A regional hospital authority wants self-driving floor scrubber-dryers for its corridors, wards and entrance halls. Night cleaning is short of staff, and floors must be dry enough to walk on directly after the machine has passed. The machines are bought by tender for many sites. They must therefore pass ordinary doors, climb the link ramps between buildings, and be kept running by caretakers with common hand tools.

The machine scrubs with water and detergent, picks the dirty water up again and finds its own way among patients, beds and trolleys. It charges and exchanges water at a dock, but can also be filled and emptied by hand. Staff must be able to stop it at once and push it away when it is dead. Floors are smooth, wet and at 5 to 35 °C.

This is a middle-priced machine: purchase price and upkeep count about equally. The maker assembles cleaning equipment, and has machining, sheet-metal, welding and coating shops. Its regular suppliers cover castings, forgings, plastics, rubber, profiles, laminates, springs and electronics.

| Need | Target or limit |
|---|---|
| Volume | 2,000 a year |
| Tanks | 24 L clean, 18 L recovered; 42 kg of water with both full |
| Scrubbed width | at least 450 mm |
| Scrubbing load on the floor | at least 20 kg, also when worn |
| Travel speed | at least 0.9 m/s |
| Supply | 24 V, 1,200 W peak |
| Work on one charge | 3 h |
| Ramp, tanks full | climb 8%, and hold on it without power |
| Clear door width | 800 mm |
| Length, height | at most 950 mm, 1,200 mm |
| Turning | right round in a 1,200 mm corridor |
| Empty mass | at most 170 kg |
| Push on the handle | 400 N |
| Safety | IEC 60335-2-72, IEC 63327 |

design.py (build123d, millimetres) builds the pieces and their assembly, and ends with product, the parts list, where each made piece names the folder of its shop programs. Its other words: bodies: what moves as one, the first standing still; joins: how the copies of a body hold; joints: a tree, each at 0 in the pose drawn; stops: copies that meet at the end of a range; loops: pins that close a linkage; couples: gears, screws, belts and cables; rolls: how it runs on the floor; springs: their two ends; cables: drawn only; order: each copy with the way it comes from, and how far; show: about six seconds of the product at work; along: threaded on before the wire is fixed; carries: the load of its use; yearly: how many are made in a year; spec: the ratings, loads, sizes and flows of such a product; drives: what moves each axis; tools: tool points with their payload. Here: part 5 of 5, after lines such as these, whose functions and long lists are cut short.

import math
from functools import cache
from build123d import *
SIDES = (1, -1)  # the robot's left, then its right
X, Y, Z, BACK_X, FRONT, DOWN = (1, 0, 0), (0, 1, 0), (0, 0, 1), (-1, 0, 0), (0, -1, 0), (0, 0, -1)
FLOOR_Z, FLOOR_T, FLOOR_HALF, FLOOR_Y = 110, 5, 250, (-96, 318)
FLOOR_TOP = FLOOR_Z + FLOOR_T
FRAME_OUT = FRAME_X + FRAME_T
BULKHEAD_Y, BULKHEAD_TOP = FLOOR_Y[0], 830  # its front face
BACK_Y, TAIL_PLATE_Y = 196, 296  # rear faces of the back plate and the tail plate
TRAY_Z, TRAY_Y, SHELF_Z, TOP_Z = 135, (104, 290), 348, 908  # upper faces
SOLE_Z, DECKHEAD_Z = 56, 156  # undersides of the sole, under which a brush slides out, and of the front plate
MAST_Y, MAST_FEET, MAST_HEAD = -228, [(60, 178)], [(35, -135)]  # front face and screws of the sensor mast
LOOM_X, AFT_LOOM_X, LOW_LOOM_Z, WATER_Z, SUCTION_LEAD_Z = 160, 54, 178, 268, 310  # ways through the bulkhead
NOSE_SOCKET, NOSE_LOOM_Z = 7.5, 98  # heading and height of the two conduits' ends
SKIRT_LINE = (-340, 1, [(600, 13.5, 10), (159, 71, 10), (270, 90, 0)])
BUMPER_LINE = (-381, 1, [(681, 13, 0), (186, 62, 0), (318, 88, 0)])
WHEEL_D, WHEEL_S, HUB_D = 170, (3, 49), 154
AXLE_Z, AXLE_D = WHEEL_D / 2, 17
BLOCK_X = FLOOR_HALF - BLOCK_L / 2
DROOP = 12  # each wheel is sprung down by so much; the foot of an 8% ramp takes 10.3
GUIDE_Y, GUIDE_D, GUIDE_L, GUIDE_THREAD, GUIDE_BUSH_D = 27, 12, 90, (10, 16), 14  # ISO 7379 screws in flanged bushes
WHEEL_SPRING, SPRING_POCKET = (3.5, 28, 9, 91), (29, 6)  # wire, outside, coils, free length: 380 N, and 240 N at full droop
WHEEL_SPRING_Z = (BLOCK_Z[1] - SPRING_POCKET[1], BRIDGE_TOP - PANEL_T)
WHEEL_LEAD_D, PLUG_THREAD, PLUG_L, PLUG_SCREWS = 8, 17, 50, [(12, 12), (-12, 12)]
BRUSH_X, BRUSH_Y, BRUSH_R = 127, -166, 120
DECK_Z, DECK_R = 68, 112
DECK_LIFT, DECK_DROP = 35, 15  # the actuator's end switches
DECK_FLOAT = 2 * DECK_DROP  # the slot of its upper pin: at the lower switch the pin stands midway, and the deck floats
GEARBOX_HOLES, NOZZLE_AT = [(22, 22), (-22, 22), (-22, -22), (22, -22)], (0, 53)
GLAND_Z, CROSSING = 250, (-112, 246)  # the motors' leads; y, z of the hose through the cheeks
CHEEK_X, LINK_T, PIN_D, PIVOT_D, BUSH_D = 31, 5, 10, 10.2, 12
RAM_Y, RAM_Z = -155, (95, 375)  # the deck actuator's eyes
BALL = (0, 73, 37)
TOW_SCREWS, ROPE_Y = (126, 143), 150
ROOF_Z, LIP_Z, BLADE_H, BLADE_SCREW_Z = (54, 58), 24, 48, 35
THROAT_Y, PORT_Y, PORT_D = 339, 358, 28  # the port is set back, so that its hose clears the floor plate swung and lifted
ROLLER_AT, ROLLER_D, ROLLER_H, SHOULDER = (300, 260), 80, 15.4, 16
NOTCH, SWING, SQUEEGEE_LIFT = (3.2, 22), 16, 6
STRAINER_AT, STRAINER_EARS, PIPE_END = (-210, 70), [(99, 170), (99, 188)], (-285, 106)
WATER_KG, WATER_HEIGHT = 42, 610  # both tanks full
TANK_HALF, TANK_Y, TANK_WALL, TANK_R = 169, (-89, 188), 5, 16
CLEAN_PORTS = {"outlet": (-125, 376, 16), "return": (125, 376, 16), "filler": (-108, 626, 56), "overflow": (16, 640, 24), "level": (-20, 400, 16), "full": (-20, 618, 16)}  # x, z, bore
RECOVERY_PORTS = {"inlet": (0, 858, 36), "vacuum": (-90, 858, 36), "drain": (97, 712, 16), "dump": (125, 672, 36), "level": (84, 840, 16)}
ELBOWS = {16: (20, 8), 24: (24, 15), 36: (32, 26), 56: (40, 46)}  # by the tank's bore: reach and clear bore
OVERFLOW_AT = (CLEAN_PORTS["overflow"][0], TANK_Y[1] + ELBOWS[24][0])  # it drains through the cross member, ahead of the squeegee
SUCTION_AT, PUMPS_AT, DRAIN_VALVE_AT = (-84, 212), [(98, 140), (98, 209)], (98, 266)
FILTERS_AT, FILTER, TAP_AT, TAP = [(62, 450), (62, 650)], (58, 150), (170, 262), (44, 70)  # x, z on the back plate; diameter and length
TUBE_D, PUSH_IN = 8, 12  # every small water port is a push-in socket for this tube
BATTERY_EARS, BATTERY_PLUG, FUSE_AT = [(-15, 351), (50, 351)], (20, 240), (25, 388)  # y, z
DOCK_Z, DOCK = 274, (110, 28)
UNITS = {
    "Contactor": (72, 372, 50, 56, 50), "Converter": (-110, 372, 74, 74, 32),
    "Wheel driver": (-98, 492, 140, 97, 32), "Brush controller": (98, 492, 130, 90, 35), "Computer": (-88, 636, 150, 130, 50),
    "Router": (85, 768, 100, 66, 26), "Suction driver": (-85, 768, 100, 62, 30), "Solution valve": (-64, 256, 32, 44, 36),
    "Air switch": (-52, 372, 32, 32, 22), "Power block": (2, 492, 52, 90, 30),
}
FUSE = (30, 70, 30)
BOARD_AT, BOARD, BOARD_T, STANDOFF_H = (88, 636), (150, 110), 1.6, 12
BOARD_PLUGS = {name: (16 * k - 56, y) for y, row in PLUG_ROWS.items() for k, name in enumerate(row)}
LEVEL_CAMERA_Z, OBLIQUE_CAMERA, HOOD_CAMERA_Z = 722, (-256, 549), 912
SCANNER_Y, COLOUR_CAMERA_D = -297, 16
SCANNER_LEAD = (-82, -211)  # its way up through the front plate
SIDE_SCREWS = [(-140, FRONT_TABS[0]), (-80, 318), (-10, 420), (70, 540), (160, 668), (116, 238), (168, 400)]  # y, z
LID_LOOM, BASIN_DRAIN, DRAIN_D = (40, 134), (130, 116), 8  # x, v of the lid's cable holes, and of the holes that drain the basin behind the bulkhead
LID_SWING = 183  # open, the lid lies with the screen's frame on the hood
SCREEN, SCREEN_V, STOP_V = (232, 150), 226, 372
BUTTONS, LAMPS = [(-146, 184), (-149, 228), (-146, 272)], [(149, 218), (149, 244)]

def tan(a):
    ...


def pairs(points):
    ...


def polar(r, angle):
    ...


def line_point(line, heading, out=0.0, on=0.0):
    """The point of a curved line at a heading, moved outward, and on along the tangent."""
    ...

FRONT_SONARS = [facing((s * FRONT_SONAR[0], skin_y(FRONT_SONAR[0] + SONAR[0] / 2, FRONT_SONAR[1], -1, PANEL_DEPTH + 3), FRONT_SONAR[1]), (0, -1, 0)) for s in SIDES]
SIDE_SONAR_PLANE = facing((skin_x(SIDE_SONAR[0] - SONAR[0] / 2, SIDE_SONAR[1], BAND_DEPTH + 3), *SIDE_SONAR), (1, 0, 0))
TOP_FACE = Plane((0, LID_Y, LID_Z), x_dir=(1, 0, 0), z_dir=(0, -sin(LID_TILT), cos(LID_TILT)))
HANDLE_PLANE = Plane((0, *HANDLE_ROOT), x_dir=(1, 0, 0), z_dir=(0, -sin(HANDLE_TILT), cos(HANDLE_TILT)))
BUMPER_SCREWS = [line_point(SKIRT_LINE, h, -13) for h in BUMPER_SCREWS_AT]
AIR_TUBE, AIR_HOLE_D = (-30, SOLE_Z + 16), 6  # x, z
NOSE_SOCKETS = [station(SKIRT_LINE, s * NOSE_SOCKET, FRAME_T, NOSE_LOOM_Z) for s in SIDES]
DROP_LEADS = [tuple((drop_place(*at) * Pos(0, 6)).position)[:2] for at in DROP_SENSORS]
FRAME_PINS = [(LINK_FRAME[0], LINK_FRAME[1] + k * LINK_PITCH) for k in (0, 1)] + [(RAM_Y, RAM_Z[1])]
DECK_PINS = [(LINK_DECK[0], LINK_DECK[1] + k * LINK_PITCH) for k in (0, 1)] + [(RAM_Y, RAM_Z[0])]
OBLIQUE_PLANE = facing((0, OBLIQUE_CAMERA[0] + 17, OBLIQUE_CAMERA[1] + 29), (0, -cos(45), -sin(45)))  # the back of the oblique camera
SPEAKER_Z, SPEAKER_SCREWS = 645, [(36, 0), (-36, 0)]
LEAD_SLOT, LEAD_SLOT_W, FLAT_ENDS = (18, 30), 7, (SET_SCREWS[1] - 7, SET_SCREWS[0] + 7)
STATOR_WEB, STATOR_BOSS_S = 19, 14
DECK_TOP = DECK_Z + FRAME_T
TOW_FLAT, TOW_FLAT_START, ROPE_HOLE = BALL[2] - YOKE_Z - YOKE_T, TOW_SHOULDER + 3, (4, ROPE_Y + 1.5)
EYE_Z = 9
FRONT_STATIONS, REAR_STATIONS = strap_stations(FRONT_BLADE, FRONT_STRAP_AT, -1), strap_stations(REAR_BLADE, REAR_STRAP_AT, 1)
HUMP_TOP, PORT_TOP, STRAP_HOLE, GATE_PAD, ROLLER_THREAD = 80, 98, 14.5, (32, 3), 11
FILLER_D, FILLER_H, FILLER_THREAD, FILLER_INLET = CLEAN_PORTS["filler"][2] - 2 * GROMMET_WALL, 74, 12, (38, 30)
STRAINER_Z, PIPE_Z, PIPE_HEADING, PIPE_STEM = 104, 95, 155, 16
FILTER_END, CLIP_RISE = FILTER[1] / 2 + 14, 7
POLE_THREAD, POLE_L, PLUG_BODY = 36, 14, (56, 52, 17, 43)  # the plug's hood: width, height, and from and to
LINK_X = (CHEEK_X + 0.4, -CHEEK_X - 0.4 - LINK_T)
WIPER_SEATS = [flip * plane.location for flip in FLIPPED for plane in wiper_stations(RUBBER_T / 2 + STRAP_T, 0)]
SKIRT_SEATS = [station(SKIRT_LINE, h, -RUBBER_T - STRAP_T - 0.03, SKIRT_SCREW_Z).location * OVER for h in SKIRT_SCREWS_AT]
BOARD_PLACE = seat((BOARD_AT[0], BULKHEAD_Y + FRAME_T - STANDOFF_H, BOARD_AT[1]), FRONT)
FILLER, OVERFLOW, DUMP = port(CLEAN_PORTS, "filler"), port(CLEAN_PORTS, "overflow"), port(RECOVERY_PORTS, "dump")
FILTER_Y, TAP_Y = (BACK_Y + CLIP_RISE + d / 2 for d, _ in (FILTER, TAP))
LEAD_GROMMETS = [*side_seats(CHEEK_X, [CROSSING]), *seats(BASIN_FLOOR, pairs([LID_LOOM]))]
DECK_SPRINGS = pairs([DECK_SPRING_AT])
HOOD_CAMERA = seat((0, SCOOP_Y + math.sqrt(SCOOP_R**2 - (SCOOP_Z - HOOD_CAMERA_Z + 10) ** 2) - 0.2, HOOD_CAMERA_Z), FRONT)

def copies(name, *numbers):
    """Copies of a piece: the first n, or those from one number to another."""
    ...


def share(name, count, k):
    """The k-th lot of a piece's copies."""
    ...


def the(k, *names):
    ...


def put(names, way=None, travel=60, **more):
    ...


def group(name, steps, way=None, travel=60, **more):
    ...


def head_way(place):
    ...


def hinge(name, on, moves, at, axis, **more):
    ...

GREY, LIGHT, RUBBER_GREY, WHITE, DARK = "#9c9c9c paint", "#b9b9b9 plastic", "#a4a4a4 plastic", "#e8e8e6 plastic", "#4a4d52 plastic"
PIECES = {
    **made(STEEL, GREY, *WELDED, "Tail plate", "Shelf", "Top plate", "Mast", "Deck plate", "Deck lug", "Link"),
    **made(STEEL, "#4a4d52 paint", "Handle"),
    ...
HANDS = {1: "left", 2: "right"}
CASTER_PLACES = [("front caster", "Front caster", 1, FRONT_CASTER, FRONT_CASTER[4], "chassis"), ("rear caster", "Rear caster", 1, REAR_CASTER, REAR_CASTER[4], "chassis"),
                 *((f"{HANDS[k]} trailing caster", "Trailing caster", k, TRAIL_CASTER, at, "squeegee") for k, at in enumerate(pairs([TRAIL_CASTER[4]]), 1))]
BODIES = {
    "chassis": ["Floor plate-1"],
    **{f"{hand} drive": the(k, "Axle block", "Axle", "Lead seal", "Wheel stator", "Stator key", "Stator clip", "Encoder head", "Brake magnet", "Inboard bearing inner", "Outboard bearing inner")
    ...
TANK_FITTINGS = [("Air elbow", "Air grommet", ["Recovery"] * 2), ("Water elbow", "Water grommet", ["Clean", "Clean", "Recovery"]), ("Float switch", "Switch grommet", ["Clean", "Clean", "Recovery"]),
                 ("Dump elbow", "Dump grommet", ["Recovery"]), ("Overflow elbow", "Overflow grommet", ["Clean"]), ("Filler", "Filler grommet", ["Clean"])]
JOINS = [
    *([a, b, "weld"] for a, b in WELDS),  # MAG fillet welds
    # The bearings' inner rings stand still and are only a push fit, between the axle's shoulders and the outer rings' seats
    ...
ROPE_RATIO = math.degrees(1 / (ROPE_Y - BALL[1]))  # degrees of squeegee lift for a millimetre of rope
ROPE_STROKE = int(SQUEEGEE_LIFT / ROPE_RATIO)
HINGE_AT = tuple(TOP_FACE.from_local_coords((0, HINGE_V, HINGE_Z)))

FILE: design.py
JOINTS = [
    *({"name": f"{hand} suspension", "type": "slide", "on": "chassis", "moves": f"{hand} drive", "at": [s * BLOCK_X, GUIDE_Y, FLOOR_TOP], "axis": Z, "range": [-DROOP, 0]} for s, hand in zip(SIDES, HANDS.values())),
    *(hinge(f"{hand} wheel", f"{hand} drive", f"{hand} wheel", (s * (FLOOR_HALF + sum(WHEEL_S) / 2), 0, AXLE_Z), X) for s, hand in zip(SIDES, HANDS.values())),
    *(hinge(f"link {k + 1}", "chassis", f"link {k + 1}", (LINK_X[k % 2] + LINK_T / 2, *FRAME_PINS[k // 2]), BACK_X) for k in range(4)),
    hinge("deck pivot", "link 1", "deck", (LINK_X[0] + LINK_T / 2, *DECK_PINS[0]), X),
    # The actuator's upper pin rides in the cheeks' slots: it lies on their lower ends while the deck hangs, and the floor lifts it off them
    {"name": "deck float", "type": "turn-slide", "on": "chassis", "moves": "deck actuator", "at": [0, *FRAME_PINS[2]], "axis": Z, "about": X, "range": [0, DECK_FLOAT], "holds_by": "load"},
    {"name": "deck lift", "type": "slide", "on": "deck actuator", "moves": "deck actuator rod", "at": [0, RAM_Y, 200], "axis": Z, "range": [-DECK_DROP, DECK_LIFT], "after": {"deck float.slide": 0}},
    *(hinge(f"{hand} brush", "deck", f"{hand} brush", (s * BRUSH_X, BRUSH_Y, DECK_TOP), Z) for s, hand in zip(SIDES, HANDS.values())),
    # The squeegee's tilt is its swing about z, its turn is its lift, and its lean lets it follow an uneven floor.
    {"name": "squeegee", "type": "ball", "on": "chassis", "moves": "squeegee", "at": BALL, "axis": X, "range": {"tilt": [-SWING, SWING], "lean": [-2, 2], "turn": [0, SQUEEGEE_LIFT]}, "holds_by": "load",
     "after": {"squeegee lift": ROPE_STROKE}},
    # The rod runs on 12 mm below 0, which only slackens the rope so that the squeegee floats
    {"name": "squeegee lift", "type": "slide", "on": "chassis", "moves": "squeegee actuator rod", "at": [0, ROPE_Y, TRAY_Z + 30], "axis": Z, "range": [0, ROPE_STROKE]},
    *(hinge(f"{hand} roller", "squeegee", f"{hand} roller", (x, y, ROOF_Z[1] + SHOULDER / 2), Z) for (x, y), hand in zip(pairs([ROLLER_AT]), HANDS.values())),
    *(joint for name, _, _, (d, _, trail, height, _), (x, y), on in CASTER_PLACES for joint in (
        hinge(f"{name} swivel", on, f"{name} fork", (x, y, height - 7), Z), hinge(f"{name} roll", f"{name} fork", f"{name} wheel", (x, y + trail, d / 2), X))),
    hinge("lid", "chassis", "lid", HINGE_AT, X, range=[0, LID_SWING], holds_by=["Hinge foot-1", "Hinge leaf-1"]),
]


def wheel_steps(k, s):
    out, back = (s, 0, 0), (-s, 0, 0)
    one = lambda *names: the(k, *names)
    return group(f"{HANDS[k]} drive", [
        put(one("Axle")),
        *group(f"cover {k}", [put(one("Hub cover")), put(one("Wheel seal"), back, 20), put(one("Inboard bearing outer", "Inboard bearing inner"), out, 20), put(one("Encoder ring"), out, 20)], out),
        put(one("Stator key"), (0, s, 0), 8), *group(f"stator {k}", [put(one("Wheel stator")), put(one("Encoder head"), back, 20)], out),
        put(one("Stator clip"), path=[[0, 0, 19], [30 * s, 0, 0]]), put(one("Brake magnet", "Brake disc"), out, 30), put(share("Brake screw", 3, k), out, 30),
        *group(f"hub {k}", [put(one("Wheel hub")), put(one("Tyre"), out), put(one("Wheel rotor"), back, 40), put(one("Outboard bearing outer", "Outboard bearing inner"), back, 45)], out),
        put(share("Hub screw", 6, k), back, 20), put(share("Release screw", 3, k), out, 20), put(one("Lead seal"), back, 10), put(one("Axle block"), back), put(share("Axle set screw", 2, k), (0, s, 0), 35)],
        path=[[0, 0, -SPRING_POCKET[1] - 3], [80 * s, 0, 0]])


def brush_steps(k):
    return [put(the(k, "Key"), path=[[5, 0, 0], [0, 0, -40]]), *group(f"brush hub {k}", [put(the(k, "Brush hub")), put(share("Magnet", 3, k), DOWN, 15), put(the(k, "Brush driver"), DOWN, 20), put(share("Driver screw", 3, k), DOWN, 20)], DOWN, 30),
            put(the(k, "End washer"), DOWN, 15), put(the(k, "End screw"), DOWN, 25)]


def screwed(name, places, travel=14, first=1):
    """One step for each screw that comes from a way of its own."""
    return [put(f"{name}-{k}", head_way(place), travel) for k, place in enumerate(places, first)]


SIDEWAYS = [(k, s, (s, 0, 0)) for k, s in zip(HANDS, SIDES)]
TOP_WAY, HANDLE_WAY = tuple(TOP_FACE.z_dir), tuple(HANDLE_PLANE.y_dir)
UNDER_TOP = tuple(-TOP_FACE.z_dir)
ORDER = [
    put("Floor plate-1"), put(["Cross member-1", "Ball post-1", "Saddle-1", *copies("Wheel bracket", 2)], DOWN), put(["Caster pad-1", *copies("Ball guard", 2), *copies("Wiper holder", 2)], DOWN), put(copies("Swing stop", 2), DOWN),
    put(["Pipe bracket-1", "Tray-1"], Z), put("Bulkhead-1", Z),
    *group("tower", [put("Side frame-1"), put("Battery tray-1", BACK_X, 20), put("Side frame-2", BACK_X, 20), put("Handle pad-1", X, 20), put("Handle pad-2", BACK_X, 20), put("Back plate-1", Y)], Y, 70),
    put(copies("Wheel gusset", 4), Z, 90), *(put(f"Spring bridge-{k}", way, 20) for k, _, way in SIDEWAYS), put(copies("Splash wall", 2), Z), put(copies("Cheek", 2), FRONT),
    *group("nose", [put("Carrier-1"), put("Sole-1", DOWN), put(copies("Buffer lug", 2), Z, 20), *group("caster seat", [put("Nose plate-1"), put("Caster bracket-1", DOWN)], Y), put(copies("Nose gusset", 2), Z), put("Front plate-1", Z),
                    put("Slot wall-1", Z), put(copies("Nose rib", 2), Y, 220)], FRONT, 260),
    put(copies("Standoff", 4), Y, 20), *screwed("Nose socket", [plane.location for plane in NOSE_SOCKETS]),
    *screwed("Lead grommet", LEAD_GROMMETS[:2], 10), put(copies("Loom grommet", 3), FRONT, 10), put("Loom grommet-4", Z, 10),
    put(copies("Wheel socket", 2), FRONT, 25), put(copies("Socket screw", 4), FRONT, 15), *(put(f"Bumper buffer-{k}", way, 10) for k, _, way in SIDEWAYS),
    *(put(share("Guide bush", 2, k), path=[[0, 0, -8], [60 * s, 0, 0]]) for k, s, _ in SIDEWAYS), put(copies("Guide bush", 5, 8), Z, 10), put(copies("Spring peg", 4), DOWN, 80), put(copies("Wheel spring", 2), DOWN, 120),  # tied short until the wheel is in
    *(step for k, s, _ in SIDEWAYS for step in wheel_steps(k, s)), put(copies("Guide screw", 4), Z, 115), put(copies("Wheel plug", 2), Y, 15),
    put(the(1, "Front caster stem", "Front caster fork", "Front caster wheel"), DOWN), put("Stem nut-3", path=[[0, 0, 11], [0, 80, 0], [0, 0, -120]]), put(the(1, "Rear caster plate", "Rear caster fork", "Rear caster wheel"), DOWN), put(copies("Caster screw", 4), DOWN, 20),
    put("Scanner-1", Z, 100), put(copies("Scanner screw", 4), DOWN, 20), put(copies("Drop sensor", 3), DOWN, 20), put(copies("Drop sensor screw", 6), DOWN, 15),
    put("Skirt-1", DOWN, 80), put("Skirt strap-1", DOWN, 80), *screwed("Skirt screw", SKIRT_SEATS),
    put(copies("Wiper", 2), DOWN), put(copies("Wiper strap", 2), DOWN), *screwed("Wiper screw", WIPER_SEATS),
    *group("deck", [put("Deck plate-1"), put(copies("Deck lug", 2), Z), put(copies("Nozzle", 2), DOWN, 40), put(copies("Nozzle nut", 2), Z, 30), put(copies("Spring peg", 5, 6), Z, 15), put(copies("Deck spring", 2), Z, 20),
                    put(["Deck actuator-1", "Deck actuator rod-1"], Z, 150), put(copies("Eye spacer", 3, 4), Y, 40), put("Actuator pin-2", X, 85), put("Pin clip-6", FRONT, 14),
                    *(step for k in range(1, 5) for step in group(f"link {k}", [put(f"Link-{k}"), put(share("Link bush", 2, k), X, 15)], X if k % 2 else BACK_X, 20)),
                    put(copies("Link pin", 3, 4), X, 85), put(copies("Pin clip", 3, 4), FRONT, 14),
                    *(put(the(k, "Brush motor", "Brush shaft"), Z) for k in HANDS), put(copies("Gearbox screw", 8), DOWN, 20), *brush_steps(1), *brush_steps(2)], DOWN, 420),
    put(copies("Eye spacer", 2), Z, 40), put("Link pin-1", path=[[80, 0, 0], [0, 0, -46], [0, 100, 0], [0, 0, -120]]), put(["Link pin-2", "Actuator pin-1"], path=[[85, 0, 0], [0, 0, 150], [0, -300, 0]]), put([*copies("Pin clip", 2), "Pin clip-5"], FRONT, 14),
    put([f"{name}-1" for name in UNITS], FRONT, 25), put(copies("Unit screw", 2 * len(UNITS)), FRONT, 15), put("IO board-1", FRONT, 30), put(copies("Board screw", 4), FRONT, 15),
    put("Fuse-1", X, 25), put(copies("Unit screw", 2 * len(UNITS) + 1, 2 * len(UNITS) + 2), X, 15),
    put(["Squeegee actuator-1", "Squeegee actuator rod-1"], path=[[0, 0, 36], [0, 300, 0]]), *(put(name, path=[[0, 0, 5], [0, 300, 0]]) for name in ("Pump-1", "Pump-2", "Drain valve-1", "Suction unit-1")), put(copies("Tray screw", 11), Z, 15),
    put("Tail plate-1", Y), put(copies("Tail screw", 4), Z, 15), put(copies("Door pin", 4), Y, 15),
    *group("exhaust", [put("Exhaust hose-1"), put("Hose clip-1", X, 20)], BACK_X, 200), put("Strainer-1", Z, 130), put(copies("Strainer screw", 2), BACK_X, 15), put(["Strainer elbow-1", "Pipe elbow-1"], DOWN, 40), put("Elbow nut-1", Z, 20),
    put("Dock port-1", Y), put(copies("Dock screw", 2), Y, 15),
    put("Shelf-1", Z, 620), *(put(share("Frame screw", 2, k), way, 15) for k, _, way in SIDEWAYS), put("Clean tank-1", Z, 600), put("Recovery tank-1", Z, 280),
    *group("top", [put("Top plate-1"), put(copies("Tank pad", 4), DOWN, 30)], Z), *(put(share("Frame screw", 2, k + 2), way, 15) for k, _, way in SIDEWAYS),
    *(put(the(k, *names), Y, 80) for *names, tanks in TANK_FITTINGS for k in range(1, len(tanks) + 1)), put("Filler cap-1", Z, 20),
    put([*copies("Filter clip", 4), "Tap clip-1"], Y), put(copies("Filter screw", 5), Y, 15), put([*copies("Filter", 2), "Dump tap-1"], Y),
    put("Battery-1", X, 340), put(copies("Battery screw", 2), X, 15), put("Battery plug-1", X, 25),
    put("Float valve-1", path=[[0, -18, 0], [-RECOVERY_PORTS["vacuum"][0], -80, 0], [0, 0, 200]]), put("Spout-1", path=[[0, -95, 0], [0, 0, 200]]), put("Basket-1", Z, 150), *group("tank cover", [put("Tank cover-1"), put("Tank gasket-1", DOWN, 30)], Z),
    put(["Ball stud-1", "Ball socket-1"], DOWN), put("Ball nut-1", path=[[0, 0, 18], [0, -50, 0], [0, 0, -120]]), *group("tow pin", [put("Tow pin-1"), put("Tow nut-1", FRONT, 30), put("Rope eye-1", Z, 15)], Y, 25), put("Yoke-1", DOWN, 80), put(copies("Tow screw", 2), Z, 20),
    *group("squeegee", [put("Squeegee body-1"), put("Front blade-1", DOWN), put("Rear blade-1", DOWN), put(["Front strap-1", "Rear strap-1"], DOWN), *screwed("Strap screw", [plane.location for plane in FRONT_STATIONS + REAR_STATIONS], 16),
                        put(copies("Caster arm", 2), Z, 20), put(copies("Arm screw", 4), Z, 20), *(put(the(k, "Trailing caster stem", "Trailing caster fork", "Trailing caster wheel"), DOWN, 30) for k in HANDS),
                        put(copies("Stem nut", 2), Z, 20), put(copies("Roller", 2), Z, 30), put(copies("Roller screw", 2), Z, 35)], Y, 150), put(copies("Knob", 2), Z, 18),
    *group("bumper", [put("Bumper-1"), put("Bumper strip-1", FRONT)], FRONT, 280), put(copies("Bumper screw", len(BUMPER_SCREWS)), Z, 15),
    put("Left fender-1", X, 80), put("Right fender-1", BACK_X, 80), *(put(share("Fender screw", 2, k), way, 70) for k, _, way in SIDEWAYS), put("Rear skirt-1", Y, 300), put(copies("Rear screw", 4), Y, 90),
    *group("face", [put("Mast-1"), put(["Depth camera-1", "Speaker-1"], FRONT, 30), put("Depth camera-2", tuple(OBLIQUE_PLANE.z_dir), 30), put(copies("Camera screw", 2), Y, 15), put(copies("Camera screw", 3, 4), tuple(-OBLIQUE_PLANE.z_dir), 12),
                    put(copies("Speaker screw", 2), FRONT, 15), put("Front shell-1", FRONT, 300), put("Sensor panel-1", FRONT, 80), put(copies("Shell screw", 10), Y, 25), put(copies("Sonar", 2), FRONT, 40)], FRONT, 350),
    put(copies("Mast screw", 2), FRONT, 15), put(copies("Mast screw", 3, 4), Z, 15),
    put("Rear shell-1", Y, 260), put(copies("Rear screw", 5, 8), Y, 110), put("Rear door-1", Y, 220), put(copies("Door screw", 2), Y, 110),
    put("Left cover-1", X, 120), put("Right cover-1", BACK_X, 120), *(step for k, _, way in SIDEWAYS for step in (put(share("Side screw", len(SIDE_SCREWS), k), way, 100), put(f"Sonar-{k + 2}", way, 40))),
    put("Left socket-1", X), put("Right socket-1", BACK_X), put("Handle-1", HANDLE_WAY), *(put(names, way, 80) for k, _, way in SIDEWAYS for names in (f"Handle sleeve-{k}", share("Handle screw", 2, k))),
    put(copies("Handle set screw", 2), tuple(HANDLE_PLANE.z_dir), 12),
    put("Hood-1", Z, 150), put(copies("Hood screw", 4), Z, 100), put("Colour camera-1", FRONT, 40), put(copies("Lead grommet", 3, 4), TOP_WAY, 10),
    *group("lid", [put("Lid-1"), put("Screen-1", UNDER_TOP, 30), put(["Stop button-1", *copies("Button", 3), *copies("Lamp", 2)], TOP_WAY), put(["Stop button nut-1", *copies("Button nut", 3)], UNDER_TOP, 50),
                   *(put(the(k, "Hinge foot", "Hinge leaf"), UNDER_TOP, 30) for k in HANDS), put(copies("Hinge screw", 5, 8), UNDER_TOP, 20)], TOP_WAY), put(copies("Hinge screw", 4), TOP_WAY, 50),
    *(step for k in HANDS for step in group(f"brush {k}", [put(f"Brush block-{k}"), put(f"Tufts-{k}", DOWN, 40), put(f"Keeper-{k}", Z, 20), put(share("Keeper screw", 3, k), Z, 20)], DOWN, 60)),
]


def cable(d, finish, *route):
    """A run through corner points, with bends of 3.5 diameters; a name in the route is the body that carries the points after it."""
    body, points = "chassis", []
    for item in route:
        if isinstance(item, str):
            body = item
        else:
            points.append((body, Vector(item)))
    ways = [(b - a).normalized() for (_, a), (_, b) in zip(points, points[1:])]
    marks = [(*points[0], ways[0])]
    for (body, at), before, after in zip(points[1:], ways, ways[1:]):
        back = 3.5 * d * tan(before.get_angle(after) / 2)
        marks += [(body, at - before * back, before), (body, at + after * back, after)] if back > 0.2 else [(body, at, after)]
    marks.append((*points[-1], ways[-1]))
    return {"d": d, "finish": finish, "through": [[body, [round(v, 2) for v in at], [round(v, 4) for v in way]] for body, at, way in marks]}


def twin(run):
    """Two single cores, side by side along one run; they part at their terminals."""
    before = Vector(run["through"][0][2])
    side, marks = before.cross(Vector(Z if abs(before.Z) < 0.9 else Y)).normalized(), []
    for body, at, way in run["through"]:
        if before.get_angle(Vector(way)) > 0.1:
            side = side.rotate(Axis((0, 0, 0), before.cross(Vector(way))), before.get_angle(Vector(way)))
        before = Vector(way)
        marks.append((body, Vector(at), side * max(run["d"] / 2 + 0.1, 2.6 if len(marks) in (0, len(run["through"]) - 1) else 1.1), way))
    return [{**run, "through": [[body, [round(v, 2) for v in at + side * s], way] for body, at, side, way in marks]} for s in SIDES]


def socket(name, along=0, up=0):
    """The mouth of a plug on the board, or of a socket along a unit's terminal strip."""
    if name in BOARD_PLUGS:
        u, v = BOARD_PLUGS[name]
        return tuple(Plane(BOARD_PLACE).from_local_coords((u + along, v, BOARD_T + 4)))
    x, z, _, h, depth = UNITS[name]
    return x + along, BULKHEAD_Y - depth - (0 if up else 6), z - h / 2 + 12 + up


def into(mouth, lane):
    """The last two points of a lead that runs in the plane y = lane, ahead of the bulkhead."""
    return (mouth[0], lane, mouth[2]), mouth


def hop(d, finish, a, b, lane):
    return cable(d, finish, *into(a, lane)[::-1], *into(b, lane))


def aft(mouth, lane, k):
    """From a socket, the k-th place in the loom that runs back under the battery and rises behind it."""
    dx, dz = polar(6.5, 360 * k / 7)
    x, y, z = AFT_LOOM_X + dx, -170 - dz, LOW_LOOM_Z + dz
    return *into(mouth, lane)[::-1], (x + 12, lane, 440), (x, y, 416), (x, y, z), (x, 40, z), (x - 24, 114 - dz, z), (x - 24, 114 - dz, 232 + dz)


def wheel_leads(s, hand):
    """Three phases of 2 mm2, the brake's pair and the screened encoder group: from the sealed axle to the plug, and from its socket to the driver.
    The cores are sleeved where they leave the axle's slot."""
    side = lambda *route: [(s * x, y, z) for x, y, z in route]
    end, slot = FLOOR_HALF + LEAD_SLOT[0], FLOOR_HALF + STATOR_WEB + 1.5
    return [cable(WHEEL_LEAD_D, BLACK, f"{hand} drive", *side((end, 0, AXLE_Z), (168, 0, AXLE_Z)), "chassis", *side((LOOM_X + 2, 0, LOW_LOOM_Z), (LOOM_X, BULKHEAD_Y + PLUG_L, LOW_LOOM_Z))),
            cable(WHEEL_LEAD_D, BLACK, *side((LOOM_X, -109, LOW_LOOM_Z + 18), (LOOM_X, -109, 208), (169, -131, 240), (169, -131, 330), (176, -142, 385), (160, -168, 410)), *into(socket("Wheel driver", 45 * s), -168)),
            *twin(cable(1.5, THIN, f"{hand} drive", *side((end, 0, AXLE_Z), (end + 7, 0, AXLE_Z), (end + 7, 0, AXLE_Z + 18)))),
            cable(2, THIN, f"{hand} drive", *side((slot, 0, AXLE_Z + 3), (slot, 0, AXLE_Z + 37)))]


def brush_lead(s):
    route = [(BRUSH_X + 52, BRUSH_Y, GLAND_Z), (206, BRUSH_Y, GLAND_Z), "chassis", (196, BRUSH_Y + 8, 400), (150, -176, 440)]
    return cable(7, BLACK, "deck", *(p if isinstance(p, str) else (s * p[0], *p[1:]) for p in route), *into(socket("Brush controller", 24 * s - 2), -176))


def side_sonar_lead(s, name, lane):
    x, y, z = SIDE_SONAR_PLANE.offset(-12).origin
    return cable(3, THIN, (s * x, y, z), (s * 205, y, z), (s * 205, -110, z + 30), (s * 200, -130, 540), (s * 150, lane, 560), *into(socket(name), lane))


def nose_conduit(s, *end):
    plane = NOSE_SOCKETS[s < 0]
    return cable(14, RUBBER_GREY, plane.offset(-10).origin, plane.offset(-30).origin, (s * 64, -262, 132), (s * 60, -192, 134), *end)


def drop_lead(k, *headings):
    x, y = DROP_LEADS[k]
    return cable(3, THIN, (x, y, SOLE_Z), (x, y, SOLE_Z + 20), *((*line_point(SKIRT_LINE, h, 22), NOSE_LOOM_Z - 12 + 3 * k) for h in headings), NOSE_SOCKETS[0].offset(22).origin, NOSE_SOCKETS[0].offset(-10).origin)


def float_lead(mouth, lane, k, x, y, port):
    u, z, _ = port
    return twin(cable(1.5, THIN, *aft(mouth, lane, k), (x, 118, 310), (x, y, 330), (x, y, z - 34), (u, 211, z - 14), (u, 211, z), (u, TANK_Y[1] + 13, z)))


def tail(ports, name, drop=0):
    """The end of a tank elbow's hose tail, or a point under it."""
    x, z, d = ports[name]
    return x, TANK_Y[1] + ELBOWS[d][0], z - d - 6 - drop


def pole(face, x, z):
    """A lead's end on the front (-1) or rear (1) face of the battery's plug."""
    return x, BATTERY_PLUG[0] + face * PLUG_BODY[0] / 2, BATTERY_PLUG[1] + z


def forward(x, z, top):
    """From the battery's plug round the bulkhead's edge, and up to a height."""
    return pole(-1, x, z), (x - 6, -110, BATTERY_PLUG[1] + z), (x - 6, -122, top)


def from_squeegee(run):
    """The stretch hose hangs free between the squeegee's port and its run up the back plate."""
    return {**run, "through": [["squeegee", [0, PORT_Y, PORT_TOP], Z], *run["through"]]}


def on_lid(*points):
    return [TOP_FACE.from_local_coords(point) for point in points]


def lid_loom(d, s, start, end):
    x, v = s * LID_LOOM[0], LID_LOOM[1]
    return cable(d, BLACK, "lid", *on_lid(*start), "chassis", *on_lid((x, v, -12), (x, v, -52)), (2 * x, -150, 880), (2 * x, end[0][1], 820), *end)


BLACK, RED, THIN, HOSE = "black rubber", "#c0281e plastic", "#55585c plastic", "#cfd8dc plastic"
FILTER_X, FUSE_X = FILTERS_AT[0][0], FRAME_OUT + FUSE[2] / 2
FILL_INLET, FILL_MOUTH = (tuple(Plane(FILLER).from_local_coords((x, y, ELBOWS[56][0]))) for x, y in (FILLER_INLET, (0, FILLER_H - 6)))
VALVE_X, _, VALVE_W, _, _ = UNITS["Solution valve"]
PUMP_TOP, VALVE_TOP = TRAY_Z + 76, TRAY_Z + 86
PUMP_PORTS = [[(x + 25, y - s * 13) for s in SIDES] for x, y in PUMPS_AT]  # inlet, outlet
VALVE_PORTS = [(DRAIN_VALVE_AT[0] + x, DRAIN_VALVE_AT[1]) for x in (-16, 0, 16)]  # to the dock, to the filters, from the tank

# Rails
#   24 V standing: battery (25.6 V, 60 Ah) - plug - fuse 60 A - contactor's line stud - power block; 10 mm2. It feeds the converter (6 A) and the board (5 A fuse).
#   24 V switched, 50 A: contactor - power block - wheel driver (30 A), brush controller (20 A) and suction driver (15 A); two single cores of 4 mm2 each.
#   12 V, 10 A: converter - computer, which passes it on to scanner, screen and router. 5 V, 0.5 A: the board's regulator - sonars and drop sensors.
# Loads and inputs; but for the battery's single cores and the twin leads, every cable is sheathed and has two cores or more; the units' plugs are left off
#   Wheel motors, their brakes (0.8 A each) and encoders: wheel driver, one lead through each hollow axle. The brakes hang on the switched rail, so they close whenever it drops;
#   for pushing by hand, the middle button has the driver open them. Brush motors and both actuators with their end switches: brush controller.
#   Suction motor: suction driver. Pumps, valves and the contactor's coil: the board's low-side switches. Floats, sonars, drop sensors: the board's inputs.
#   The clean tank's upper float stops the dock's filling and the recycling pump.
#   Stop button: its break contact lies in the feed of the coil, pumps and valves, so it cuts all drives and the water while the computer stays on.
#   Bumper: the air switch's break contact lies in the coil's feed too, so a touch or a broken lead stops and brakes. The board reads the contactor's mirror contact before each start.
#   CAN: board - brush controller - wheel driver - computer - suction driver, and battery - computer. Scanner, router: Ethernet. Cameras, screen: USB.
#   Power button: the wake input of the battery's protection board, which switches both rails.
#   Dock contacts, 30 A: 40 A fuse - two single cores of 6 mm2 - the charge poles of the battery's plug; its protection board keeps them dead until it finds a charger.
CABLES = [
    cable(7, RED, pole(1, 206, 16), (206, 96, BATTERY_PLUG[1] + 16), (FUSE_X, 96, FUSE_AT[1]), (FUSE_X, FUSE_AT[0] + FUSE[1] / 2, FUSE_AT[1])),
    cable(7, RED, (FUSE_X, FUSE_AT[0] - FUSE[1] / 2, FUSE_AT[1]), (FUSE_X, -180, FUSE_AT[1]), *into(socket("Contactor", 10), -180)),
    hop(7, RED, socket("Contactor", -10), socket("Power block", 14), -206),
    hop(6, RED, socket("Contactor", 10, 28), socket("Power block", 14, 20), -176),
    cable(7, BLACK, *forward(205, 4, 424), (150, -160, 424), *into(socket("Power block"), -160)),
    *twin(hop(5, BLACK, socket("Power block", -14, 36), socket("Wheel driver", 15), -190)), *twin(hop(5, BLACK, socket("Power block", 14, 52), socket("Brush controller", 0), -190)),
    *twin(hop(5, BLACK, socket("Power block", -14, 66), socket("Suction driver", 32), -204)), hop(6, BLACK, socket("Power block", -14), socket("Converter", 20), -200),
    hop(6, BLACK, socket("Power block", 14, 68), socket("supply"), -158), hop(6, BLACK, socket("Converter", -20), socket("Computer", -60), -186),
    *(run for s, hand in zip(SIDES, HANDS.values()) for run in wheel_leads(s, hand)), *(brush_lead(s) for s in SIDES),
    cable(4, BLACK, "deck actuator", (0, RAM_Y - 38, RAM_Z[1] - 20), (0, RAM_Y - 38, RAM_Z[1] + 30), "chassis", (30, -162, 440), *into(socket("Brush controller", -50), -162)),
    cable(4, BLACK, *aft(socket("Brush controller", 50), -156, 0), (34, 114, 254), (34, ROPE_Y - 15, 254)),
    *(cable(4, BLACK, *aft(socket(name), lane, k), (62, 120, 250), (70, y, 250), (70, y, TRAY_Z + 54)) for name, lane, k, (_, y) in zip(("solution pump", "recycling pump"), (-146, -151), (1, 2), PUMPS_AT)),
    cable(4, BLACK, *aft(socket("drain valve"), -161, 3), (58, 122, 244), (44, DRAIN_VALVE_AT[1], 236), (44, DRAIN_VALVE_AT[1], 170), (DRAIN_VALVE_AT[0] - 25, DRAIN_VALVE_AT[1], 170)),
    *float_lead(socket("clean float", -5.5), -166, 4, -12, 203, CLEAN_PORTS["level"]), *float_lead(socket("clean float", 5.5), -169, 5, -4, 203, CLEAN_PORTS["full"]),
    *float_lead(socket("recovery float"), -172, 6, 36, 199, RECOVERY_PORTS["level"]),
    cable(8, BLACK, *into(socket("Suction driver", -32), -170)[::-1], (-150, -168, 640), (-184, -150, 560), (-184, -122, 400), (-LOOM_X, -120, 360), (-LOOM_X, -120, SUCTION_LEAD_Z), (-LOOM_X, 112, SUCTION_LEAD_Z),
          (SUCTION_AT[0], 112, 240), (SUCTION_AT[0], SUCTION_AT[1] - 66, 240)),
    *twin(cable(6, BLACK, (24, TAIL_PLATE_Y, DOCK_Z), (24, 272, DOCK_Z), (44, 262, 318), (44, 180, 326), (150, 142, 290), (219, 138, 288), (219, BATTERY_PLUG[0], 288), (219, BATTERY_PLUG[0], BATTERY_PLUG[1] + PLUG_BODY[1] / 2))),
    hop(4, BLACK, socket("contactor"), socket("Contactor", -10, 28), -182), hop(3, BLACK, socket("solution valve"), socket("Solution valve", 4), -219),
    hop(3, THIN, socket("air switch"), socket("Air switch", 0, 16), -216),
    hop(4, THIN, socket("bus"), socket("Brush controller", -38), -152), hop(4, THIN, socket("Brush controller", -44, 16), socket("Wheel driver", 58), -210),
    hop(4, THIN, socket("Wheel driver", -15), socket("Computer", -45), -172), hop(4, THIN, socket("Computer", -32), socket("Suction driver"), -180),
    cable(4, THIN, *forward(216, 0, 434), (170, -168, 434), *into(socket("Computer", 20), -168)),
    hop(5, THIN, socket("Computer", 60), socket("Router"), -214),
    cable(5, THIN, (-20, SCANNER_Y + 29, 149), (-20, -249, 149), (-76, -249, 149), (SCANNER_LEAD[0], -208, 149), (SCANNER_LEAD[0], -208, 420), *into(socket("Computer", -18), -208)),
    cable(4, THIN, (-12, MAST_Y - 14, LEVEL_CAMERA_Z - 12), (-12, MAST_Y - 14, 688), (-12, -190, 688), *into(socket("Computer", 32), -190)),
    cable(4, THIN, *(OBLIQUE_PLANE.from_local_coords((-43, 0, -h)) for h in (0, 34)), (-60, -196, 620), *into(socket("Computer", 8), -196)),
    cable(4, THIN, *(Plane(HOOD_CAMERA).offset(-h).origin for h in (24, 42)), (-60, -174, 850), *into(socket("Computer", -5), -174)),
    *twin(cable(1.5, THIN, (12, MAST_Y - 14, SPEAKER_Z + 13), (12, MAST_Y - 14, 688), (12, -182, 688), *into(socket("Computer", 50), -182))),
    *(cable(3, THIN, plane.offset(-12).origin, (plane.origin.X, -218, plane.origin.Z), *into(socket(name), -218)) for plane, name in zip(FRONT_SONARS, ("front left sonar", "front right sonar"))),
    side_sonar_lead(1, "left sonar", -176), side_sonar_lead(-1, "right sonar", -164),
    nose_conduit(1, (60, -192, 300), (socket("nose")[0], -196, 560), *into(socket("nose"), -196)), nose_conduit(-1, *into(socket("Air switch"), -192)),
    drop_lead(0, 2), drop_lead(1, 66, 55, 44, 33, 22, 13), drop_lead(2, -66, -55, -44, -33, -22, -12, -4, 2),
    cable(4, HOSE, (AIR_TUBE[0], BUMPER_LINE[0] + 0.7, AIR_TUBE[1]), (AIR_TUBE[0], -362, AIR_TUBE[1]), (AIR_TUBE[0] - 14, -362, 90), NOSE_SOCKETS[1].offset(22).origin, NOSE_SOCKETS[1].offset(-10).origin),
    lid_loom(5, -1, [(-LID_LOOM[0], 200, -8.5), (-LID_LOOM[0], 192, -18)], into(socket("Computer", 41), -186)),
    lid_loom(4, 1, [(0, STOP_V - 10, -14), (0, STOP_V - 40, -14), (LID_LOOM[0], 240, -14)], into(socket("stop"), -160)),
    *(core for x, v in BUTTONS[1:] for core in twin(cable(1.5, THIN, "lid", *on_lid((x + 6.6, v, -2), (-SCREEN[0] / 2 - 5, v, -2))))),
    *twin(cable(1.5, THIN, "lid", *on_lid((BUTTONS[0][0] + 6.6, BUTTONS[0][1], -11), (-60, BUTTONS[0][1], -11)), "chassis", *on_lid((-LID_LOOM[0] - 3.5, LID_LOOM[1], -12), (-LID_LOOM[0] - 3.5, LID_LOOM[1], -52)),
                (-90, -150, 880), (-90, -202, 820), (-90, -202, 440), (170, -174, 440), *forward(216, -14, 440)[::-1])),  # the power button
    *(core for x, v in LAMPS for core in twin(cable(1.5, THIN, "lid", *on_lid((x - 6.5, v, 4.5), (SCREEN[0] / 2 + 5, v, 2.5))))),
    cable(2.5, "stainless steel", "squeegee actuator rod", (0, ROPE_Y, TRAY_Z - 32), "squeegee", (0, ROPE_HOLE[1], BALL[2] + TOW_FLAT + EYE_Z + 7)),  # the lift rope; its ferruled loops in the rod and the eye are left off
    # Hoses and tubes end at the mouths of their tails and sockets; cuffs and clips are left off
    # Air: squeegee - stretch hose - recovery tank - suction unit - exhaust hose
    from_squeegee(cable(38, DARK, (0, 254, 310), (0, 254, 670), tail(RECOVERY_PORTS, "inlet", 24), tail(RECOVERY_PORTS, "inlet"))),
    cable(38, DARK, tail(RECOVERY_PORTS, "vacuum"), tail(RECOVERY_PORTS, "vacuum", 38), (-50, 228, 712), (-50, 228, 540), (SUCTION_AT[0], SUCTION_AT[1] + 20, 420), (SUCTION_AT[0], SUCTION_AT[1] + 20, TRAY_Z + 182)),
    # Solution: clean tank - strainer - pump - valve - nozzles
    cable(TUBE_D, HOSE, tail(CLEAN_PORTS, "outlet"), tail(CLEAN_PORTS, "outlet", 32), (STRAINER_AT[0], 208, 322), (*STRAINER_AT, 322), (*STRAINER_AT, 226)),
    cable(TUBE_D, LIGHT, *(Vector(*at, PIPE_Z) + Vector(polar(out, PIPE_HEADING)) for at, out in ((STRAINER_AT, 22), (PIPE_END, -18)))),
    cable(TUBE_D, HOSE, (*PIPE_END, FLOOR_TOP + PIPE_STEM), (*PIPE_END, 165), (-232, 118, 178), (-210, 136, 220), (-210, 130, 285), (*PUMP_PORTS[0][0], 285), (*PUMP_PORTS[0][0], PUMP_TOP)),
    cable(TUBE_D, HOSE, (*PUMP_PORTS[0][1], PUMP_TOP), (*PUMP_PORTS[0][1], WATER_Z), (60, 112, WATER_Z), (-LOOM_X, 112, WATER_Z), (-LOOM_X, CROSSING[0], WATER_Z), (VALVE_X - VALVE_W / 2, CROSSING[0], WATER_Z)),
    *(cable(TUBE_D, HOSE, (VALVE_X + s * VALVE_W / 2, *CROSSING), (s * BRUSH_X, *CROSSING), "deck", (s * BRUSH_X, BRUSH_Y + NOZZLE_AT[1], DECK_Z + 24)) for s in SIDES),
    # Recycling: recovery tank, over its sludge - three-way valve - pump - two filters - clean tank; the dock drains and fills
    cable(TUBE_D, HOSE, tail(RECOVERY_PORTS, "drain"), tail(RECOVERY_PORTS, "drain", 270), (*VALVE_PORTS[2], 300), (*VALVE_PORTS[2], VALVE_TOP)),
    cable(TUBE_D, HOSE, (*VALVE_PORTS[1], VALVE_TOP), (*VALVE_PORTS[1], 256), (*PUMP_PORTS[1][0], 256), (*PUMP_PORTS[1][0], PUMP_TOP)),
    cable(TUBE_D, HOSE, (*PUMP_PORTS[1][1], PUMP_TOP), (*PUMP_PORTS[1][1], 275), (108, 240, 340), (102, 258, 420), (108, 266, 775), (FILTER_X, FILTER_Y, 775), (FILTER_X, FILTER_Y, FILTERS_AT[1][1] + FILTER_END)),
    cable(TUBE_D, HOSE, (FILTER_X, FILTER_Y, FILTERS_AT[1][1] - FILTER_END), (FILTER_X, FILTER_Y, FILTERS_AT[0][1] + FILTER_END)),
    cable(TUBE_D, HOSE, (FILTER_X, FILTER_Y, FILTERS_AT[0][1] - FILTER_END), (FILTER_X, FILTER_Y, 320), tail(CLEAN_PORTS, "return", 34), tail(CLEAN_PORTS, "return")),
    cable(TUBE_D, HOSE, (*VALVE_PORTS[0], VALVE_TOP), (*VALVE_PORTS[0], 250), (40, 266, DOCK_Z), (40, TAIL_PLATE_Y, DOCK_Z)),
    cable(TUBE_D, HOSE, (-40, TAIL_PLATE_Y, DOCK_Z), (-40, 267, DOCK_Z), (-40, 267, 340), (-112, 258, 420), (-112, 250, 490), (*FILL_INLET[:2], 580), FILL_INLET),
    # The dump hose empties the recovery tank from its sump
    cable(38, DARK, tail(RECOVERY_PORTS, "dump"), tail(RECOVERY_PORTS, "dump", 42), (TAP_AT[0], TAP_Y, 516), (TAP_AT[0], TAP_Y, TAP_AT[1] + TAP[1] / 2 + 20)),
    # The overflow and the filler's cap keep the clean tank free of pressure
    cable(24, HOSE, tail(CLEAN_PORTS, "overflow"), (*OVERFLOW_AT, FLOOR_Z - 6)),
]

WHEEL_RPM, BRUSH_RPM = 112, 270
product = {
    "name": "Autonomous floor scrubber-dryer", "yearly": 2000,
    "pieces": PIECES, "bodies": BODIES, "joins": JOINS, "joints": JOINTS,
    "loops": [*({"between": [f"link {k + 1}", "deck"], "at": [LINK_X[k % 2] + LINK_T / 2, *DECK_PINS[k // 2]], "axis": X} for k in (1, 2, 3)),
              {"between": ["deck actuator rod", "deck"], "at": [0, *DECK_PINS[2]], "axis": X}],
    "couples": [{"follows": "squeegee.turn", "drive": "squeegee lift", "ratio": ROPE_RATIO, "cable": True}],
    "springs": [*({"copy": f"Wheel spring-{k}", "from": [f"{HANDS[k]} drive", [s * BLOCK_X, 0, WHEEL_SPRING_Z[0]]], "to": ["chassis", [s * BLOCK_X, 0, WHEEL_SPRING_Z[1]]]} for k, s in zip(HANDS, SIDES)),
                *({"copy": f"Deck spring-{k}", "from": ["deck", [*at, DECK_TOP]], "to": ["chassis", [*at, DECKHEAD_Z]]} for k, at in enumerate(DECK_SPRINGS, 1))],
    "stops": [{"joint": "lid", "at": LID_SWING, "between": ["Lid-1", "Hood-1"]}, *({"joint": "deck float.slide", "at": at, "between": ["Actuator pin-1", "Cheek-1"]} for at in (0, DECK_FLOAT)),
              *({"joint": f"{hand} suspension", "at": 0, "between": [f"Axle block-{k}", f"Guide bush-{2 * k}"]} for k, hand in HANDS.items()),
              *({"joint": f"{hand} suspension", "at": -DROOP, "between": [f"Guide screw-{2 * k}", f"Guide bush-{2 * k + 4}"]} for k, hand in HANDS.items()),
              *({"joint": "squeegee.tilt", "at": s * SWING, "between": ["Yoke-1", f"Swing stop-{k}"]} for k, s in zip(HANDS, SIDES))],
    "rolls": {"along": FRONT, "wheels": [*([f"{hand} wheel", f"Tyre-{k}"] for k, hand in HANDS.items()), *([f"{name} roll", f"{piece} wheel-{k}"] for name, piece, k, *_ in CASTER_PLACES)]},
    "drives": [
        # The two brakes hold 24 N m, which is the full machine on a slope of 15%
        *({"joint": f"{hand} wheel", "by": the(k, "Wheel stator", "Wheel rotor"), "rated": 10, "peak": 20, "speed": 6 * WHEEL_RPM, "brake": True} for k, hand in HANDS.items()),
        *({"joint": f"{hand} brush", "by": the(k, "Brush motor", "Brush shaft"), "rated": 4.8, "peak": 10, "speed": 6 * BRUSH_RPM} for k, hand in HANDS.items()),
        {"joint": "deck lift", "by": ["Deck actuator-1", "Deck actuator rod-1"], "rated": 500, "peak": 750, "speed": 10, "brake": True},
        {"joint": "squeegee lift", "by": ["Squeegee actuator-1", "Squeegee actuator rod-1"], "rated": 300, "peak": 450, "speed": 4, "brake": True},
    ],
    "tools": [{"on": "Shelf-1", "at": [0, sum(TANK_Y) / 2, WATER_HEIGHT], "payload_kg": WATER_KG}],
    "carries": [{"on": ["Shelf-1"], "newtons": 10 * WATER_KG}],
    "cables": CABLES, "order": ORDER,
    "show": [
        {"move": {"deck lift": DECK_LIFT, "deck float.slide": 0, "squeegee lift": ROPE_STROKE}, "seconds": 0.8},
        {"move": {"roll": 250}, "seconds": 0.8},
        {"move": {"deck lift": -DECK_DROP, "deck float.slide": DECK_DROP, "squeegee lift": 0, "left brush": 360, "right brush": -360}, "seconds": 0.8},
        {"move": {"roll": 700, "left brush": 1800, "right brush": -1800, "squeegee.tilt": 10}, "seconds": 1.5, "steady": True},
        {"move": {"roll": 1150, "left brush": 3240, "right brush": -3240, "squeegee.tilt": -10}, "seconds": 1.5, "steady": True},
        {"move": {"squeegee.tilt": 0, "lid": 80}, "seconds": 0.8},
        {"move": {"lid": 0}, "seconds": 0.6},
    ],
    "spec": {
        "size": [700, 860, 1070], "grams": 150000, "volts": 24, "watts": 1200, "run_hours": 3,
        "loads": [{"on": "Handle-1", "newtons": 400, "way": FRONT}],
        "flows": [{"of": "air", "in": tail(RECOVERY_PORTS, "inlet", -3), "out": tail(RECOVERY_PORTS, "vacuum", -3), "bore": 25},
                  {"of": "water", "in": FILL_MOUTH, "out": tail(CLEAN_PORTS, "outlet", -3), "bore": 6}],
    },
}
